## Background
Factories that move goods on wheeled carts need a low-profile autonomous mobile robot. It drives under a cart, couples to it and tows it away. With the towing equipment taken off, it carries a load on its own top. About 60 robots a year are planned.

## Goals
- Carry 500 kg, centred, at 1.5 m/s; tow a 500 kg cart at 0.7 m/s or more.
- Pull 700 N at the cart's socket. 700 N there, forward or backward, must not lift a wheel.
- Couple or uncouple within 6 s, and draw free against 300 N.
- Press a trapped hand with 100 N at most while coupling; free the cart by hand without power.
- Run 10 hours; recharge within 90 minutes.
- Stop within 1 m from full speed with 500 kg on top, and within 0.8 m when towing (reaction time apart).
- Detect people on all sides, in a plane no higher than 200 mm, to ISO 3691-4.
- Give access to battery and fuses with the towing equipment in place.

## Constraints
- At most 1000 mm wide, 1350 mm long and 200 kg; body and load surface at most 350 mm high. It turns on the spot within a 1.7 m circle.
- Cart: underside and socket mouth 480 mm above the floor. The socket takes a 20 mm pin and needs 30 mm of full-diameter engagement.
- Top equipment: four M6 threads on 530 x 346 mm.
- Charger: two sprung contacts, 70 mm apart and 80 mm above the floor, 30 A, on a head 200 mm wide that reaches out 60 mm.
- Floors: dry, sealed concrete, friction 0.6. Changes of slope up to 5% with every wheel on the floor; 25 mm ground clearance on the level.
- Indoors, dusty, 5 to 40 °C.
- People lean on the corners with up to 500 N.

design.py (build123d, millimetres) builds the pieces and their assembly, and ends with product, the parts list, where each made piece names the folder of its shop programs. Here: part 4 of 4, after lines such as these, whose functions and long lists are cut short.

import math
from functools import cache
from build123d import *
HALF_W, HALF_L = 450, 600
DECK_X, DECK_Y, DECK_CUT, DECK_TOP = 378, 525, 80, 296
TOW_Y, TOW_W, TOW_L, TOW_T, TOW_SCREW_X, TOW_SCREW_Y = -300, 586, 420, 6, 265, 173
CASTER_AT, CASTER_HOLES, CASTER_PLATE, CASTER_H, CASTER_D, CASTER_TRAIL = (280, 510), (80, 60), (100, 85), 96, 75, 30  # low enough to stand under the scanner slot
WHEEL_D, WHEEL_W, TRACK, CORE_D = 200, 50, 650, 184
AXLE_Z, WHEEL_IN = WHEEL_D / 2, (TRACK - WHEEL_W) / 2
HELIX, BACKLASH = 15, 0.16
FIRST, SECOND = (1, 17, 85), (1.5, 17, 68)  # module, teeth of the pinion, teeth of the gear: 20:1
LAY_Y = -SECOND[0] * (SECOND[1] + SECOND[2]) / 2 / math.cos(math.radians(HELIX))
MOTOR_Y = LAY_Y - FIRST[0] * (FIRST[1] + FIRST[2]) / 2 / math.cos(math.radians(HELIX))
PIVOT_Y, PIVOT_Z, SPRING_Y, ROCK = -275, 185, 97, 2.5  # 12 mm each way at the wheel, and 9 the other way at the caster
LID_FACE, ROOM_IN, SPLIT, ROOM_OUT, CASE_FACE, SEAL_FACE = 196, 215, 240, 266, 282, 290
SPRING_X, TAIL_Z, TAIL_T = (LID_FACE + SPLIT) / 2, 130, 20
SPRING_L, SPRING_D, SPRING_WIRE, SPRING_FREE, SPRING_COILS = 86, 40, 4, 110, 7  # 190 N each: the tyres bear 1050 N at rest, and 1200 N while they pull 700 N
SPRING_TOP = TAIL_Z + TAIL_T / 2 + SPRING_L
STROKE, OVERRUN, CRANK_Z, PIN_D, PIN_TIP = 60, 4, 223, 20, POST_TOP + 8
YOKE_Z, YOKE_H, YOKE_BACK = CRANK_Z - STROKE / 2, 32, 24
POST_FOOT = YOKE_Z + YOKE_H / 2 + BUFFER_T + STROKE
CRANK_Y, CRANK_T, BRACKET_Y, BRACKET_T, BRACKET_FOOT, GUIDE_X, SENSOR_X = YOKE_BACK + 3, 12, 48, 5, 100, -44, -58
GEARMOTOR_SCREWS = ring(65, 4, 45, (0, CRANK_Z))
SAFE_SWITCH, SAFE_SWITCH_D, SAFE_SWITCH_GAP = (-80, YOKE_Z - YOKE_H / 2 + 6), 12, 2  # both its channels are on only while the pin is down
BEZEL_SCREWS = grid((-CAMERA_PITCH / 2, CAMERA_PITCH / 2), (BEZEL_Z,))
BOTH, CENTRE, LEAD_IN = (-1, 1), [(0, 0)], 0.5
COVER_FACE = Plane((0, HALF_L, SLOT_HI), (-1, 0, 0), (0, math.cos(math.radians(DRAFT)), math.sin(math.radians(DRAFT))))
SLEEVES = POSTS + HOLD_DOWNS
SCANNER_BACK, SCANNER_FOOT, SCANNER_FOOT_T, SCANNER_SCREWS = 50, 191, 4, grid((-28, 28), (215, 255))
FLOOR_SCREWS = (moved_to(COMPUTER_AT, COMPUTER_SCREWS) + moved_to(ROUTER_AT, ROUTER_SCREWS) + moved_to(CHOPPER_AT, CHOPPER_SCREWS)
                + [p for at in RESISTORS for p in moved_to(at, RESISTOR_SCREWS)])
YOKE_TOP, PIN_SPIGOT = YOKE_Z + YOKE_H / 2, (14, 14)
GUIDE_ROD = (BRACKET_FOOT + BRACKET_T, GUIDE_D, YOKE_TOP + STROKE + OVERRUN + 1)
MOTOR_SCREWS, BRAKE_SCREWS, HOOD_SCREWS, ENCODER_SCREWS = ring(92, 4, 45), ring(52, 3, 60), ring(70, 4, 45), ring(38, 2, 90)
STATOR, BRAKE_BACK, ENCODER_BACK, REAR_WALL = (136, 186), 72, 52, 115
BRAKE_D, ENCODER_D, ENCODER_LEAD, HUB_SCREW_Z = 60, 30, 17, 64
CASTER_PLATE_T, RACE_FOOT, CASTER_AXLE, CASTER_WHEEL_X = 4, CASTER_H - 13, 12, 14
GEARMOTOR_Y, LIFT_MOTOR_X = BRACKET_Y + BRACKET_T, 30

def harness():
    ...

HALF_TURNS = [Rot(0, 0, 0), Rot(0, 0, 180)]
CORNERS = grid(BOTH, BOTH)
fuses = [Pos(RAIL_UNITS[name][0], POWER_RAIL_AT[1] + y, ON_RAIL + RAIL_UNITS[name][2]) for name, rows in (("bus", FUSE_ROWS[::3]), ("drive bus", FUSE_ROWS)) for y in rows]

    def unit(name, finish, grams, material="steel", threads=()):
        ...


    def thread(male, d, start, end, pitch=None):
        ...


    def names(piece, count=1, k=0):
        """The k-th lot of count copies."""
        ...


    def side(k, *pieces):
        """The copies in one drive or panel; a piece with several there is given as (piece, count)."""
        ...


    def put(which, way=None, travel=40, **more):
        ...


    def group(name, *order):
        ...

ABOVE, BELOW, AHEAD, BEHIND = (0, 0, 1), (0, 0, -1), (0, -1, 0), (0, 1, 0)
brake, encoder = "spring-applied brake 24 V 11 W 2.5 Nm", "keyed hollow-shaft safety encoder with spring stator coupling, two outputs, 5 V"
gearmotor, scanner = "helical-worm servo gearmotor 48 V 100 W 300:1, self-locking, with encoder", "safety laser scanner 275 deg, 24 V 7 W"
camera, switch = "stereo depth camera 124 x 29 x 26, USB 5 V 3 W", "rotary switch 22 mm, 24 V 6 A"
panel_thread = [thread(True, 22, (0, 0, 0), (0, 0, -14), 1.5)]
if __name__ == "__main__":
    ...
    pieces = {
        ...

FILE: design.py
        "Brake": unit(brake, "zinc steel", 420, threads=[thread(False, 3, (*p, BRAKE_BACK), (*p, BRAKE_BACK + 7)) for p in ENCODER_SCREWS]), "Brake disc": unit(brake, "blackened steel", 60),
        "Encoder": unit(encoder, "black plastic", 45, "aluminium"), "Encoder hub": unit(encoder, "steel", 16, threads=[thread(False, 3, (-5, 0, HUB_SCREW_Z), (-8.3, 0, HUB_SCREW_Z))]),
        "Lift gearmotor": unit(gearmotor, "#2d5f9e paint", 2100, "aluminium", [thread(False, 6, (x, GEARMOTOR_Y, z), (x, GEARMOTOR_Y + 12, z)) for x, z in GEARMOTOR_SCREWS]),
        "Lift shaft": unit(gearmotor, "steel", 180),
        "Cam follower": unit("needle cam follower KR 16, 16 x 11 x 28, stud M6", "steel", 19, threads=[thread(True, 6, (0, 0, -8), (0, 0, -16))]),
        "Lift switch": unit("inductive proximity switch M8 with nut, range 2 mm, 24 V PNP", "chrome", 20, "brass", [thread(True, 8, (0, 0, 0), (0, 0, -20), 1)]),
        "Safe pin switch": unit("inductive safety switch M12 with nut, PL d, on within 4 mm, 24 V, two OSSD outputs", "#e8c21a plastic", 35, "brass", [thread(True, SAFE_SWITCH_D, (0, 0, 0), (0, 0, -20), 1)]),
        "Scanner": unit(scanner, "#e8c21a paint", 950, "aluminium", [thread(False, 5, (x, SCANNER_BACK, z), (x, SCANNER_BACK - 10, z)) for x, z in SCANNER_SCREWS]),
        "Scanner hood": unit(scanner, "#0b0b0d plastic", 150, "PC"),
        "Camera": unit(camera, "aluminium", 100, "aluminium", [thread(False, 4, (x, 0, 0), (x, 0, 5)) for x, _ in BEZEL_SCREWS]),
        "Camera face": unit(camera, "#08080a plastic", 12, "glass"), "Camera lens": unit(camera, "#55606a plastic", 1, "glass"),
        "Battery": unit("LiFePO4 battery 51.2 V 40 Ah with BMS, protection, thermistors and plug", "#27496d paint", 20000),
        "Servo drive": unit("servo drive 48 V 20 A, 60 A peak, CANopen, safe torque off", "#4a4d52 paint", 420, "aluminium"),
        "Computer": unit("fanless industrial computer 24 V 45 W", "black anodised aluminium", 1300, "aluminium"),
        "Router": unit("dual-band radio with Ethernet switch, PoE 24 V 5 W", "#6f7479 paint", 280, "aluminium"),
        "Inertial unit": unit("inertial measurement unit, 5 V", "orange paint", 40, "aluminium"), "Speaker": unit("loudspeaker 8 ohm 3 W", "black plastic", 70),
        "Fan": unit("fan 60 x 25, 24 V 2 W", "black plastic", 60, "PBT-GF30"),
        "Power rail": unit("top-hat rail EN 60715 35 x 7.5, 274 long", "zinc steel", 95), "Safety rail": unit("top-hat rail EN 60715 35 x 7.5, 56 long", "zinc steel", 20),
        "Converter": unit("rail converter 48 V to 24 V, 240 W", "aluminium", 620, "aluminium"), "Breaker": unit("two-pole DC circuit breaker 63 A 125 V", "light grey plastic", 250, "PA6"),
        "Contactor": unit("two-pole DC contactor 63 A, coil 24 V, mirror contacts", "#5c6066 plastic", 480, "PA6"),
        "Distribution block": unit("two-pole distribution block 100 A 80 V with four blade fuse holders", "#3d6fb5 plastic", 130, "PA6"),
        "Safety controller": unit("dual-channel safety controller 24 V with Ethernet, speed monitor for two encoders and two-pole safe outputs 2 A", "#e8c21a plastic", 300, "PA6"),
        "Precharge resistor": unit("aluminium-housed resistor 22 ohm 50 W", "brass", 35, "aluminium"),
        "Brake chopper": unit("brake chopper 60 V with resistor 2.2 ohm, 50 W, 1.6 kW peak", "aluminium", 220, "aluminium"),
        "Charge socket": unit("touch-proof two-pole panel socket 22 mm with cap, 60 V 16 A", "black plastic", 30, "PA6", panel_thread),
        "Stop button": unit("emergency stop button 22 mm, two break contacts 24 V 6 A", "#d0202a plastic", 60, "PA6", panel_thread),
        "Start button": unit("lit push button 22 mm, 24 V", "white plastic", 35, "PA6", panel_thread),
        "Switch plate": unit(switch, "#e8c21a plastic", 55, "PA6", panel_thread), "Switch knob": unit(switch, "black plastic", 12, "PA6"),
        "Antenna": unit("puck antenna 2.4 and 5 GHz", "black plastic", 45, "ABS", panel_thread),
        "Panel nut": unit("panel nut M22 x 1.5", "black plastic", 2, "PA6", [thread(False, 22, (0, 0, 0), (0, 0, 5), 1.5)]),
    }

    # Screws in the drives, the lift, the casters and the posts are set with threadlocker.
    bodies, joints, couples, stops, springs, drives, wheels = {"frame": ["Tub-1"]}, [], [], [], [], [], []
    riggers = ["Outrigger A-1", "Outrigger B-1", "Outrigger A-2", "Outrigger B-2"]  # in the order of the shelves
    shelves, ribs, caster_shelves, caster_ribs = names("Corner shelf", 4), names("Shelf rib", 4), names("Caster shelf", 2), names("Caster rib", 2)
    joins = [[name, "Tub-1", "weld"] for name in names("End wall", 2) + names("Bulkhead", 2) + ["Deck beam-1"] + riggers + shelves + caster_shelves + caster_ribs + names("Spring bracket", 2)]
    joins += [[name, "Tub-1", "press"] for name in names("Tub nut", 12)]
    joins += [[a, b, "weld"] for pair in ((shelves, riggers), (ribs, riggers), (ribs, shelves), (caster_ribs, caster_shelves)) for a, b in zip(*pair)]
    joins += [[f"Side beam-{n}", b, "weld"] for n, b in zip((1, 2, 2, 1), riggers)]
    joins += [[f"Pivot cheek-{k + 1}", b, "weld"] for k in range(2) for b in (riggers[k + 2], f"Side beam-{2 - k}")]
    order = [put(["Tub-1"]), put(["Deck beam-1"], AHEAD, 440), put(["Bulkhead-1"], AHEAD, 200), put(["Bulkhead-2"], BEHIND, 200), put(["End wall-1"], AHEAD), put(["End wall-2"], BEHIND),
             *(put([name], (s, 0, 0)) for lot in (riggers, caster_shelves, caster_ribs, shelves, ribs) for name, s in zip(lot, (1, -1, -1, 1))),
             put(["Spring bracket-1"], (-1, 0, 0)), put(["Spring bracket-2"], (1, 0, 0)), put(names("Pivot cheek", 2), path=[[0, 10, 0], [0, 0, 80]]), put(names("Side beam", 2), ABOVE, 120),
             *(put(names("Tub nut", 3, k), path=[[0, 0, -10], [-30 * s, 0, 0], [0, 0, 40]]) for k, s in enumerate(BOTH * 2)), put(names("Levelling screw", 6), BELOW, 80),
             put(names("Bracket nut", 4), BELOW, 10), put(names("Grommet", 2), AHEAD, 10), put(names("Grommet", 5)[2:], BEHIND, 10),
             *(put(side(k, (piece, 3)), path=[[-45 * s, 0, 0], [0, 0, 130]]) for piece in ("Wall grommet", "Cable ring", "Ring screw") for k, s in enumerate(BOTH)),
             *(put(side(k, ("Beam grommet", 2)), (s, 0, 0), 110) for k, s in enumerate(BOTH))]

    for k, s in enumerate(BOTH):
        name, out, inward = ("left", "right")[k], (s, 0, 0), (-s, 0, 0)
        one = lambda piece: side(k, piece)[0]
        bearing = lambda size, n=0, count=1: [f"{which} ring {size}-{k * count + n + 1}" for which in ("Inner", "Outer")]
        guard_faces = ((slice(2), (0, -s, 0)), (slice(2, 4), (0, s, 0)), (slice(4, 5), out))  # the rings on each, and its outward way
        lead = lambda module, count: math.pi * module * count / math.sin(math.radians(HELIX))
        bodies[f"{name} rocker"] = side(k, "Gear lid", "Gear case", ("Case dowel", 2), ("Case screw", 8), "Axle seal", "Motor stator", "Motor housing", ("Motor screw", 4), "Brake",
                                        ("Brake screw", 3), "Encoder", ("Encoder screw", 2), "Motor cover", ("Motor cover screw", 4), "Motor gland", ("Gland", 2), "Outer ring 6002", "Outer ring 6004",
                                        "Outer ring 6005", "Outer ring 6007", ("Outer ring 6202", 2), ("Outer ring 6204", 2), "Bearing plate", ("Plate screw", 3), "Wave spring", "Splash shield", "Lead seal",
                                        "Caster arm", ("Arm washer", 4), ("Arm screw", 4)) + side(2 * k, "Caster plate", ("Caster screw", 4))
        bodies[f"{name} wheel"] = side(k, "Axle", "Second gear", "Gear key", "Gear spacer", "Wheel core", "Tyre", "Wheel key", "Wheel washer", "Wheel screw", "Inner ring 6005", "Inner ring 6007")
        bodies[f"{name} layshaft"] = side(k, "Layshaft", "First gear", "Layshaft key", ("Inner ring 6202", 2))
        bodies[f"{name} rotor"] = side(k, "Rotor shaft", "Motor rotor", "Brake disc", "Brake key", "Encoder hub", "Encoder key", "Hub screw", "Inner ring 6002", "Inner ring 6004")
        joints.append({"name": f"{name} rocker", "type": "hinge", "on": "frame", "moves": f"{name} rocker", "at": [s * SPLIT, PIVOT_Y, PIVOT_Z], "axis": [1, 0, 0], "range": [-ROCK, ROCK]})
        joints += [{"name": f"{name} {shaft}", "type": "hinge", "on": f"{name} rocker", "moves": f"{name} {shaft}", "at": [s * x, y, AXLE_Z], "axis": [1, 0, 0]}
                   for shaft, x, y in (("wheel", TRACK / 2, 0), ("layshaft", SPLIT, LAY_Y), ("rotor", STATOR[1], MOTOR_Y))]
        couples += [{"follows": f"{name} layshaft", "drive": f"{name} wheel", "ratio": -SECOND[2] / SECOND[1], "between": side(k, "Layshaft", "Second gear")},
                    {"follows": f"{name} rotor", "drive": f"{name} layshaft", "ratio": -FIRST[2] / FIRST[1], "between": side(k, "Rotor shaft", "First gear")}]
        stops += [{"joint": f"{name} rocker", "at": angle, "between": [one("Gear lid"), ring_name]} for angle, ring_name in zip((ROCK, -ROCK), side(k, ("Stop ring", 2)))]
        springs.append({"copy": one("Rocker spring"), "from": [f"{name} rocker", [s * SPRING_X, SPRING_Y, SPRING_TOP - SPRING_L]], "to": ["frame", [s * SPRING_X, SPRING_Y, SPRING_TOP]]})
        drives.append({"joint": f"{name} wheel", "by": side(k, "Motor stator", "Motor rotor"), "rated": 45, "peak": 135, "speed": 860, "brake": True})
        wheels.insert(k, [f"{name} wheel", one("Tyre")])
        joins += [side(k, a, b) + [how] for a, b, how in (
            ("Tyre", "Wheel core", "overmould"), ("Motor stator", "Motor housing", "glue"), ("Motor rotor", "Rotor shaft", "glue"), ("Axle seal", "Gear case", "press"),
            ("Brake disc", "Rotor shaft", "press"), ("Inner ring 6002", "Rotor shaft", "press"), ("Inner ring 6004", "Rotor shaft", "press"),
            ("Inner ring 6005", "Axle", "press"), ("Inner ring 6007", "Axle", "press"), ("Splash shield", "Motor housing", "glue"), ("Lead seal", "Motor cover", "glue"),
            ("Wave spring", "Motor housing", "press"),
            ("First gear", "Layshaft", "press"), ("Second gear", "Axle", "press"))]
        joins += [[a, one("Layshaft"), "press"] for a in side(k, ("Inner ring 6202", 2))] + [[a, one("Gear lid"), "press"] for a in side(k, ("Case dowel", 2))]
        joins += [[a, b, "press"] for a, b in zip(side(k, ("Outer ring 6204", 2)), side(k, "Gear lid", "Gear case"))]
        joins += [[a, one("Wheel guard"), "press"] for a in side(k, ("Guard nut", 5))]
        joins += [[a, one("Spring bracket"), "press"] for a in side(k, ("Bracket nut", 2))] + [[side(k, ("Stop ring", 2))[0], one("Spring rod"), "glue"]]
        order += [
            group(f"{name} layshaft", put(side(k, "Layshaft")), put(side(k, "Layshaft key"), BEHIND, 10), put(side(k, "First gear"), inward),
                  put(bearing("6202", 0, 2), inward, 15), put(bearing("6202", 1, 2), out, 15)),
            group(f"{name} axle", put(side(k, "Axle")), put(side(k, "Gear key"), BEHIND, 10), put(side(k, "Second gear"), inward, 65), put(side(k, "Gear spacer"), inward),
                  put(bearing("6005"), inward, 15), put(bearing("6007"), out, 75)),
            group(f"{name} rotor", put(side(k, "Rotor shaft")), put(bearing("6004"), out), put(side(k, "Bearing plate"), inward, 150), put(side(k, "Motor rotor"), inward, 140), put(bearing("6002"), inward, 65)),
            group(f"{name} stator", put(side(k, "Motor housing")), put(side(k, "Wave spring"), out, 100), put(side(k, "Motor stator"), out, 90)),
            group(f"{name} wheel", put(side(k, "Wheel core")), put(side(k, "Tyre"), in_place="poured")),  # moulded round the core
            group(f"{name} lid", put(side(k, "Gear lid")), put(bearing("6204", 0, 2), inward, 20), put(side(k, ("Case dowel", 2)), out, 15)),
            group(f"{name} case", put(side(k, "Gear case")), put(bearing("6204", 1, 2), out, 20)),
            # Both shafts carry their bearings already, and are meshed from the side in a nest; lid and case slide over the outer rings.
            group(f"{name} drive", put([f"@{name} axle"]), put([f"@{name} layshaft"], AHEAD, 60), put([f"@{name} lid"], inward, 65),
                  put([f"@{name} case"], out, 100), put(side(k, ("Case screw", 8)), out, 55), put(side(k, "Axle seal"), out, 60),
                  put([f"@{name} rotor"], inward, 45, lead=lead(*FIRST[:2]), at=[s * SPLIT, MOTOR_Y, AXLE_Z]), put(side(k, ("Plate screw", 3)), inward, 15),
                  put([f"@{name} stator"], inward, 150), put(side(k, ("Motor screw", 4)), inward, 20), put(side(k, "Splash shield"), inward, 125), put(side(k, "Motor gland"), BEHIND, 10),
                  put(side(k, "Brake key"), BEHIND, 10), put(side(k, "Brake", "Brake disc"), inward, 50), put(side(k, ("Brake screw", 3)), inward),
                  put(side(k, "Encoder key"), BEHIND, 10), put(side(k, "Encoder", "Encoder hub"), inward, 25), put(side(k, ("Encoder screw", 2)), inward, 25), put(side(k, "Hub screw"), AHEAD, 14),
                  put(side(k, "Motor cover"), inward, 55), put(side(k, ("Motor cover screw", 4)), inward, 50),
                  put(side(k, "Lead seal") + side(k, ("Gland", 2))[:1], AHEAD, 10), put(side(k, ("Gland", 2))[1:], BEHIND, 10),
                  put(side(k, "Wheel key"), BEHIND, 10), put([f"@{name} wheel"], out), put(side(k, "Wheel washer"), out, 15), put(side(k, "Wheel screw"), out)),
            put(side(k, "Ballast plate"), out, 90), put(side(k, ("Ballast screw", 4)), path=[[-60 * s, 0, 0], [0, 0, 220]]),
            put(side(k, "Pivot pin"), out, 10), *(put(side(k, piece), path=[[-60 * s, 0, 0], [0, 0, 220]]) for piece in ("Pivot washer", "Pivot screw")),
            put([f"@{name} drive"], out, 340), put(side(k, "Pivot spacer"), out, 20), put(side(k, "Lug shim"), path=[[11 * s, 0, 0], [0, 0, -180]]),
            put(side(k, "Pivot lug"), path=[[11 * s, 0, 0], [0, 0, -180]]), put(side(k, "Pin end washer"), out, 10), put(side(k, "Pin end screw", ("Lug screw", 3)), out, 35),
            put(side(k, "Caster arm"), AHEAD, 170), put(side(k, ("Arm washer", 4)), BELOW, 10), put(side(k, ("Arm screw", 4)), BELOW, 90), put(side(k, "Rocker spring"), ABOVE, 190),
            group(f"{name} spring rod", put(side(k, "Spring rod")), put(side(k, ("Stop ring", 2))[:1], BELOW, 70),
                  *(put([piece], ABOVE, 25) for piece in side(k, ("Spring nut", 2), "Spring cap", "Rod screw"))),
            put([f"@{name} spring rod"], ABOVE, 230), put(side(k, ("Cap screw", 2)), ABOVE), put(side(k, ("Stop ring", 2))[1:], BELOW, 15),  # the long screws draw the spring down
            put(side(k, "Stop washer"), BELOW, 10), put(side(k, "Stop screw"), BELOW, 20),
            group(f"{name} guard", put(side(k, "Wheel guard")), *(put(side(k, ("Guard nut", 5))[lot], [-v for v in way], 10) for lot, way in guard_faces)),
            put([f"@{name} guard"], out, 90), put(side(k, ("Guard screw", 4)), BELOW, 15),
            *(put(side(k, (piece, 5))[lot], way, 12) for piece in ("Lead ring", "Lead ring screw") for lot, way in guard_faces)]

    for k, (i, j) in enumerate(CORNERS):
        hand = "left" if i < 0 else "right"
        name, carrier = (f"front {hand} caster", f"{hand} rocker") if j < 0 else (f"rear {hand} caster", "frame")
        x, y = i * CASTER_AT[0], j * CASTER_AT[1]
        bodies[name] = side(k, "Caster fork")
        joints.append({"name": f"{name} swivel", "type": "hinge", "on": carrier, "moves": name, "at": [x, y, RACE_FOOT], "axis": ABOVE})
        for n, wheel in enumerate(side(k, ("Caster wheel", 2)), 1):
            bodies[f"{name} wheel {n}"] = [wheel]
            joints.append({"name": f"{name} axle {n}", "type": "hinge", "on": name, "moves": f"{name} wheel {n}", "at": [x, y + CASTER_TRAIL, CASTER_D / 2], "axis": [1, 0, 0]})
            wheels.append([f"{name} axle {n}", wheel])
        order += [put(side(k, "Caster plate", "Caster fork", ("Caster wheel", 2)), BELOW, 140), put(side(k, ("Caster screw", 4)), BELOW, 130)]

    # Camera, grille, charge contacts and the four panels
    inserts = names("Insert", 4)
    joins += [[a, b, "press"] for a, b in zip(inserts, ["Vent grille-1"] * 2 + ["Charge block-1"] * 2)]  # knurled and melted in
    order += [put(["Camera bezel-1"], AHEAD), put(["Camera-1", "Camera face-1", *names("Camera lens", 4)], AHEAD), put(names("Camera screw", 2), BEHIND, 30),
              group("grille", put(["Vent grille-1"]), put(inserts[:2], AHEAD, 10), put(["Filter mat-1"], AHEAD, 45)),
              group("charge block", put(["Charge block-1"]), put(inserts[2:], AHEAD, 10), put(names("Charge contact", 2), BEHIND, 65),
                    *(put([name], path=[[16 * s, 0, 0], [0, -40, 0]]) for name, s in zip(names("Contact clip", 2), BOTH)), put(["Charge socket-1"], BEHIND), put(["Panel nut-9"], AHEAD)),
              put(["@grille"], BEHIND), put(["@charge block"], BEHIND), put(names("Insert screw", 4), AHEAD, 15),
              put(names("Contact washer", 2), AHEAD, 10), put(names("Conical washer", 2), AHEAD, 10), put(names("Contact screw", 2), AHEAD, 20),
              put(["Fan-1", "Speaker-1"], AHEAD, 10), put(names("Fan screw", 4) + names("Speaker screw", 2), AHEAD, 35)]
    for k, (panel, out, inward) in enumerate((("Front panel-1", AHEAD, BEHIND), ("Rear panel-1", BEHIND, AHEAD))):
        joins += [[name, panel, "glue"] for name in side(k, ("Panel boss", 4), "End diffuser")]
        order += [group(panel[:-2], put([panel]), put(side(k, ("Panel boss", 4), "End diffuser"), inward, 45), put(side(k, "Light board"), inward), put(side(k, ("Light screw", 2)), inward)),
                  put([f"@{panel[:-2]}"], out, 50), put(side(k, ("Panel screw", 4)), path=[[0, 30 * inward[1], 0], [0, 0, 240]])]

    # Electrics in the tub
    rail_units = ["Converter-1", "Breaker-1", *names("Contactor", 3), *names("Distribution block", 2)]
    joins += [[name, "Power rail-1", "snap"] for name in rail_units] + [["Safety controller-1", "Safety rail-1", "snap"]]
    fuses = names("Small fuse", 3) + names("Drive fuse", 3)
    joins += [[name, f"Distribution block-{n}", "press"] for name, n in zip(fuses, (1, 1, 2, 2, 2, 2))]  # blades in spring contacts
    joins += [[name, "Drive tray-1", "press"] for name in names("Tray nut", 8) + names("Board post", 6)]
    order += [put(["Power rail-1", "Safety rail-1", "Computer-1", "Router-1", "Brake chopper-1", *names("Precharge resistor", 2), *names("Battery runner", 2)], ABOVE, 260),
              put(names("Rail screw", 5) + names("Floor screw", len(FLOOR_SCREWS)), ABOVE, 15), put(names("Runner screw", 4), BELOW, 15),
              put(rail_units + ["Safety controller-1"], ABOVE, 260), put(fuses, ABOVE, 20), put(names("Tray post", 4), ABOVE, 260), put(names("Post screw", 4), BELOW, 15),
              group("tray", put(["Drive tray-1"]), put(names("Tray nut", 8) + names("Board post", 6), BELOW, 15), put([*names("Servo drive", 3), "Inertial unit-1", "Control board-1"], ABOVE),
                    put(names("Unit screw", 8) + names("Board screw", 6), ABOVE, 15)),
              put(["@tray"], path=[[0, 0, 4], [0, 115, 0], [0, 0, 130]]), put(names("Tray screw", 4), ABOVE, 15), put(["Battery-1"], ABOVE, 250), put(names("Battery screw", 4), ABOVE, 20)]

    # Corners
    order += [put(names("Corner skirt A", 2) + names("Corner skirt B", 2), ABOVE, 270), put(names("Skirt sleeve", 4 * len(SLEEVES)), ABOVE, 10),
              put(names("Corner plate", 2) + names("Scanner plate", 2), ABOVE, 120)]
    for k, s in enumerate((1, -1)):
        nuts = side(k, ("Levelling nut", 6))
        joins += [[name, f"Corner cover A-{k + 1}", "snap"] for name in side(k, ("Cover rivet", 3))]
        order += [group(f"scanner {k + 1}", put(side(k, "Scanner bracket")), put(side(k, "Scanner", "Scanner hood"), ABOVE, 140), put(side(k, ("Scanner screw", 4)), (s, -s, 0), 15)),
                  put(nuts[:3], ABOVE, 20), put([f"@scanner {k + 1}"], ABOVE, 160), put(nuts[3:], ABOVE, 10)]
    order += [put(names("Cover carrier", 4), ABOVE, 120), put(names("Carrier screw", 8), ABOVE, 20),
              put(names("Cover post", 12) + names("Deck post", 4), ABOVE, 25), put(names("Corner cover A", 2) + names("Corner cover B", 2), ABOVE, 120), put(names("Cover screw", 12), ABOVE, 20),
              *(put(side(k, ("Cover rivet", 3)), [round(v, 3) for v in (turn * COVER_FACE.location).z_axis.direction], 10) for k, turn in enumerate(HALF_TURNS))]
    for k, s in enumerate(BOTH):
        panel, out, inward = f"Side panel-{k + 1}", (s, 0, 0), (-s, 0, 0)
        joins += [[name, panel, "glue"] for name in side(k, ("Side boss", 4), "Side diffuser")]
        order += [group(f"side {k + 1}", put([panel]), put(side(k, ("Side boss", 4), "Side diffuser"), inward, 45), put(names("Light board", 2, k + 1), inward), put(names("Light screw", 4, k + 1), inward),
                        put(side(k, "Stop button", "Start button", "Antenna"), out, 50), put(side(k, "Switch plate", "Switch knob"), out, 50), put(side(k, ("Panel nut", 4)), inward, 45)),
                  put([f"@side {k + 1}"], out, 90), put(side(k, ("Side washer", 4)), out, 10), put(side(k, ("Side screw", 4)), out, 55)]

    # Deck and towing module
    joins += [[name, "Deck-1", "press"] for name in names("Deck nut", 4)] + [side(k, "Deck mat", "Deck strip") + ["glue"] for k in range(2)]
    joins += [[name, "Tow plate-1", "weld"] for name in ["Post-1", "Lift bracket-1", *names("Gusset", 3)]] + [[name, "Post-1", "weld"] for name in names("Gusset", 3)]
    joins += [[name, "Post-1", "press"] for name in names("Post bush", 2)] + [["Pin buffer-1", "Coupling pin-1", "press"]]
    order += [group("deck", put(["Deck-1"]), put(names("Deck nut", 4), BELOW, 10)), put(["@deck", "Hatch-1", *names("Deck strip", 2)], ABOVE),
              put(names("Deck screw", 12) + names("Strip screw", 12), ABOVE, 20), put(names("Deck mat", 2), ABOVE),
              group("yoke", put(["Yoke-1"]), put(["Guide rod-1"], ABOVE, 110), put(["Pin spring-1"], BELOW, 80)),
              group("crank", put(["Crank-1"]), put(["Cam follower-1"], AHEAD, 20), put(["Follower nut-1"], BEHIND, 8)),
              group("towing module", put(["Tow plate-1"]), put(["Post-1"], ABOVE), put(names("Gusset", 3), ABOVE, 160), put(["Lift bracket-1"], BELOW),
                    put(["Post bush-1"], BELOW, 25), put(["Post bush-2"], ABOVE, 25), put(["Lift gearmotor-1", "Lift shaft-1"], BEHIND), put(names("Gearmotor screw", 4), AHEAD, 15),
                    put([*names("Lift switch", 2), "Safe pin switch-1"], BEHIND, 30),
                    put(["Crank key-1"], ABOVE, 8), put(["@crank"], AHEAD, 15), put(["Crank screw-1"], (1, 0, 0), 12), put(["Crank screw-2"], ABOVE, 12),
                    put(["@yoke"], AHEAD, 50), put(["Guide screw-1"], BELOW, 20), put(["Pin buffer-1"], AHEAD),
                    put(["Coupling pin-1"], ABOVE, 270), put(["Pin screw-1"], BELOW, 55), put(["Release plug-1"], ABOVE, 10)),
              put(["@towing module"], ABOVE, 240), put(names("Tow screw", 4), ABOVE, 20)]
    bodies["crank"] = ["Lift shaft-1", "Crank-1", "Crank key-1", *names("Crank screw", 2), "Cam follower-1", "Follower nut-1"]
    bodies["coupling pin"] = ["Coupling pin-1", "Yoke-1", "Pin screw-1", "Pin buffer-1"]
    joints += [{"name": "lift", "type": "hinge", "on": "frame", "moves": "crank", "at": [0, TOW_Y + CRANK_Y, CRANK_Z], "axis": AHEAD, "range": [0, 180]},
               {"name": "coupling pin", "type": "slide", "on": "frame", "moves": "coupling pin", "at": [0, TOW_Y, POST_FOOT], "axis": ABOVE, "range": [0, STROKE]}]
    stops.append({"joint": "coupling pin", "at": STROKE, "between": ["Pin buffer-1", "Post-1"]})
    springs.append({"copy": "Pin spring-1", "from": ["frame", [GUIDE_X, TOW_Y, GUIDE_ROD[0]]], "to": ["coupling pin", [GUIDE_X, TOW_Y, YOKE_TOP - YOKE_H]]})
    drives.append({"joint": "lift", "by": ["Lift gearmotor-1", "Lift shaft-1"], "rated": 20, "peak": 35, "speed": 36})  # no brake: the worm locks itself, and both ends are dead centres

    product = {
        "name": "WMR 500 autonomous mobile robot",
        "yearly": 60,
        "pieces": pieces,
        "bodies": bodies,
        "joins": joins,
        "joints": joints,
        "couples": couples,
        "stops": stops,
        "springs": springs,
        "followers": [{"joint": "coupling pin", "between": ["Yoke-1", "Cam follower-1"], "toward": 1}],
        "drives": drives,
        "rolls": {"along": AHEAD, "wheels": wheels},
        "tools": [{"on": "Hatch-1", "at": [0, 0, DECK_TOP], "payload_kg": 500}],
        "carries": [{"on": ["Deck-1", "Hatch-1", *names("Deck mat", 2)], "newtons": 4905}],
        # Rails: 51.2 V from the battery through the 63 A breaker to the bus (10 mm2). From the bus: two contactors in series to the drive bus, and from there the three
        #   servo drives and the brake chopper (4 mm2; wheels 20 A, 60 A peak, and chopper on 30 A fuses; lift on 10 A); the charge relay to the rear contacts (10 mm2, 30 A);
        #   a 10 A fuse to the hand charging socket, which needs no relay and so revives a flat battery; a 10 A fuse to the converter, and its 24 V 10 A to the control board.
        # Precharge: the first contactor closes a second before the other, whose poles are bridged by the two 22 ohm resistors (1.3 A at most).
        # Servo drive 1: lift motor and its encoder. Servo drives 2 and 3: left and right motor (orange) and one output of its encoder (green).
        #   CAN and 24 V logic supply reach them in a chain from the control board, safe torque off (yellow) in a chain from the safety controller.
        # Control board, fused 24 V: computer (and through it camera, radio and speaker), safety controller (and through it both scanners and both brakes); switched: four lights,
        #   fan and charge relay; inputs: start button, both lift switches, inertial unit, battery CAN. The left rotary switch wakes the battery. The fan blows in through the filter.
        # Safety controller, in: both stop buttons, both scanners, each wheel encoder's other output (green), both channels of the safe pin switch (yellow), reset button and
        #   brake release switch on the right, Ethernet for docking. Out, two-pole: each 24 V brake (yellow), each contactor, safe torque off.
        #   It picks the scanners' fields by speed and direction. Unless both channels say that the pin is down, it takes the towing fields and allows 0.8 m/s, not 1.5.
        #   Scanners and stop buttons give a watched ramp (towing 0.5 m/s2, well inside the tyres' grip: 0.64 m); torque off and the brakes follow at standstill or if the ramp is missed,
        #   and a stop button then drops both contactors. As a skidding wheel reads too slow, the fields stay as they were for 3 s after any stop. The release switch opens the brakes with the torque off.
        "cables": harness(),  # each cable as one strand into its socket, without its cores, its plug and its ties at the rings
        "order": order,
        "show": [{"light": True, "seconds": 0.3}, {"move": {"roll": 350}, "seconds": 1.1}, {"move": {"lift": 180}, "seconds": 1.1},
                 {"move": {"roll": 800}, "seconds": 1.3}, {"move": {"lift": 0}, "seconds": 1},
                 {"move": {"roll": 650, **{joint["name"]: 180 for joint in joints if "swivel" in joint["name"]}}, "seconds": 0.6}, {"move": {"roll": 0}, "seconds": 1.3}],
        "spec": {"size": [2 * HALF_W, 2 * HALF_L, PIN_TIP], "grams": 195000, "volts": 51.2, "watts": 180, "run_hours": 10,  # the mass is an estimate; the watts are the mean over a shift
                 "work": [{"drive": "lift", "by": "motor", "out": "coupling pin", "travel": STROKE, "newtons": 300, "rated": 20000}],  # the crank draws the pin out of a loaded socket
                 "loads": [{"on": "Coupling pin-1", "newtons": 700, "way": way, "at": [0, TOW_Y, PIN_TIP - 8]} for way in (BEHIND, AHEAD)]},
    }
